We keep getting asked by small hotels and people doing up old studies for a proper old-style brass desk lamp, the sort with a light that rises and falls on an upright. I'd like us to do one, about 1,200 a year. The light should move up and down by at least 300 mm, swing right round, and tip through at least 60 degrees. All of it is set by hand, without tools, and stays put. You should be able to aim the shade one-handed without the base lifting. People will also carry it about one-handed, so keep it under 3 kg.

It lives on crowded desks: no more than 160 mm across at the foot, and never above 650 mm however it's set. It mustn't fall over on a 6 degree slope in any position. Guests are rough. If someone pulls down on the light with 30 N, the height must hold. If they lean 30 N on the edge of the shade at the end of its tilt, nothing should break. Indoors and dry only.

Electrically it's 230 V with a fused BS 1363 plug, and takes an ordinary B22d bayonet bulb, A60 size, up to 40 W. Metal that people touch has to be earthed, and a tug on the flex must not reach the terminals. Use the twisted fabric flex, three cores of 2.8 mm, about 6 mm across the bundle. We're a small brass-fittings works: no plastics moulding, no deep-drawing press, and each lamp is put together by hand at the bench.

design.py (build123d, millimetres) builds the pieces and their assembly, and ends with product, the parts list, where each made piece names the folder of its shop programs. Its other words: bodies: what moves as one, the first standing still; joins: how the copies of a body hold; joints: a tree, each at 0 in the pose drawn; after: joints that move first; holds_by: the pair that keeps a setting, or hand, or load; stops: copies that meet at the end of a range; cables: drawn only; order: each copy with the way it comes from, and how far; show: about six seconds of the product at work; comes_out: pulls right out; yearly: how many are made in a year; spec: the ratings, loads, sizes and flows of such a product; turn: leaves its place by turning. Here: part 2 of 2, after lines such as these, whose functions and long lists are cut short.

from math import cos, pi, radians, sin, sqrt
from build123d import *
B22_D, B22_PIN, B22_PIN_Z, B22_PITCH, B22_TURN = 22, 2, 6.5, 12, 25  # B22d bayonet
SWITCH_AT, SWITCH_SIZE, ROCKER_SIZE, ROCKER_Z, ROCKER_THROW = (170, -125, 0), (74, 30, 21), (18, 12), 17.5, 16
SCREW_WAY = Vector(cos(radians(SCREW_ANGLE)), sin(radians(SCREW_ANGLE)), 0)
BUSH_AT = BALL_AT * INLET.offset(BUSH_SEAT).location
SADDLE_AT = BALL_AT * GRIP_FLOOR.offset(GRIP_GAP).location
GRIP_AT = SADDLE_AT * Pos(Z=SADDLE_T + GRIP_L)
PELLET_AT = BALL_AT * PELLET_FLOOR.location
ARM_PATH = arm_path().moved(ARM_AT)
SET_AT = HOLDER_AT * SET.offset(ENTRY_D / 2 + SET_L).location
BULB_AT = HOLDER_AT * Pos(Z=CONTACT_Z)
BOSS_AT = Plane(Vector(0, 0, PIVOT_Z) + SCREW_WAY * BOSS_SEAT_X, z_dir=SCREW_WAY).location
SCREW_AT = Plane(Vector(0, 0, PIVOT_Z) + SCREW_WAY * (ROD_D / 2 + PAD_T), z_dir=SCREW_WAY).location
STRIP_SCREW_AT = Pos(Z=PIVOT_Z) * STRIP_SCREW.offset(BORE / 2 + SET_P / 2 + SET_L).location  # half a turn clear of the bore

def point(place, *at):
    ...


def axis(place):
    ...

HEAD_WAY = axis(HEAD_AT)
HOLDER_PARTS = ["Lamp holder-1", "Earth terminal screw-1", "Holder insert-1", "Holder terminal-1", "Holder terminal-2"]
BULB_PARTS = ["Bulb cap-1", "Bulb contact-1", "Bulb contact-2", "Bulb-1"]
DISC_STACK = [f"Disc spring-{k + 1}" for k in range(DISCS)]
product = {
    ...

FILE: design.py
    "order": [
        {"put": ["Rod-1"]},
        {"put": ["Baluster-1"], "from": [0, 0, -1], "travel": 100},
        {"put": ["Base shell-1"], "from": [0, 0, -1], "travel": 60},
        {"put": ["Weight-1"], "from": [0, 0, -1], "travel": 60},
        {"put": ["Washer-1"], "from": [0, 0, -1], "travel": 40},
        {"put": ["Lock washer-1"], "from": [0, 0, -1], "travel": 40},
        {"put": ["Nut-1"], "from": [0, 0, -1], "travel": 40},
        {"put": ["Felt pad-1"], "from": [0, 0, -1], "travel": 20},
        {"group": "slider", "steps": [{"put": ["Sleeve-1"]}, {"put": ["Knuckle-1"], "from": [-1, 0, 0], "travel": 20},
                                      {"put": ["Screw boss-1"], "from": axis(BOSS_AT), "travel": 15},
                                      {"put": ["Earth strip-1"], "from": [0, 0, -1], "travel": 50},
                                      {"put": ["Set screw-2"], "from": axis(STRIP_SCREW_AT), "travel": 10}]},
        {"put": ["@slider"], "from": [0, 0, 1], "travel": 145},
        {"group": "height screw", "steps": [{"put": ["Height screw-1"]}, {"put": ["Screw pad-1"], "from": list(-SCREW_WAY), "travel": 10}]},
        {"put": ["@height screw"], "from": axis(SCREW_AT), "travel": 20},
        {"put": ["Finial-1"], "from": [0, 0, 1], "travel": 25},
        {"group": "cord grip", "steps": [{"put": ["Inlet bush-1"]}, {"put": ["Cord saddle-1"], "from": axis(SADDLE_AT), "travel": 10}]},  # on the flex
        {"group": "head", "steps": [
            {"put": ["Pivot ball-1"]},
            {"put": ["Arm-1"], "from": list(ARM_PATH % 0), "travel": 20},
            {"put": ["Adapter-1"], "from": HEAD_WAY, "travel": 25},
            {"put": ["Lock pellet-1"], "from": axis(PELLET_AT), "travel": 10},
            {"put": ["@cord grip"], "from": axis(BUSH_AT), "travel": 15},
            {"put": ["Heat sleeve-1", "Heat sleeve-2"], "from": HEAD_WAY, "travel": 25},
            {"put": HOLDER_PARTS, "from": HEAD_WAY, "travel": 25},
            {"put": ["Set screw-1"], "from": axis(SET_AT), "travel": 10},
            {"put": ["Cord grip screw-1"], "from": axis(GRIP_AT), "travel": 15}]},  # tightened on the flex
        {"put": ["@head"], "from": [0, -1, 0], "travel": 40},
        {"put": ["Keyed washer-1"], "from": [0, 1, 0], "travel": 25},
        *[{"put": [disc], "from": [0, 1, 0], "travel": 25} for disc in DISC_STACK],  # greased
        {"put": ["Thumb nut-1"], "from": [0, 1, 0], "travel": 25},
        {"put": ["Backing ring-1"], "from": HEAD_WAY, "travel": 40},
        {"put": ["Shade-1"], "from": HEAD_WAY, "travel": 50},
        {"put": ["Shade ring-1"], "from": HEAD_WAY, "travel": 140},
        {"put": BULB_PARTS, "turn": {"at": point(BULB_AT), "axis": HEAD_WAY, "angle": B22_TURN}, "from": HEAD_WAY, "travel": 130},
        {"put": ["Cord switch-1", "Switch rocker-1"], "from": [0, 0, 1], "travel": 30},
        {"put": ["Plug-1", "Plug pins-1"], "from": [0, 0, 1], "travel": 30},
    ],
    "show": [
        {"move": {"switch": ROCKER_THROW}, "seconds": 0.3}, {"light": True, "seconds": 0.5},
        {"move": {"clamp": 180}, "seconds": 0.5}, {"move": {"lift.slide": -110, "lift.turn": 15}, "seconds": 1.5}, {"move": {"clamp": 0}, "seconds": 0.5},
        {"move": {"tilt": 25}, "seconds": 1.2}, {"move": {"tilt": -35}, "seconds": 1.5},
    ],
    "spec": {"volts": 230, "watts": 40, "ip": 20, "size": [None, None, 605],  # rated for bulbs up to 40 W
             "loads": [{"on": "Sleeve-1", "newtons": 30, "way": [0, 0, -1]}, {"on": "Finial-1", "newtons": 30, "way": [0, 0, 1]},
                       {"joint": "tilt", "newton_metres": 8.4}]},  # a hand's 30 N on the shade's lip, 280 mm from the pivot, against a stop
}
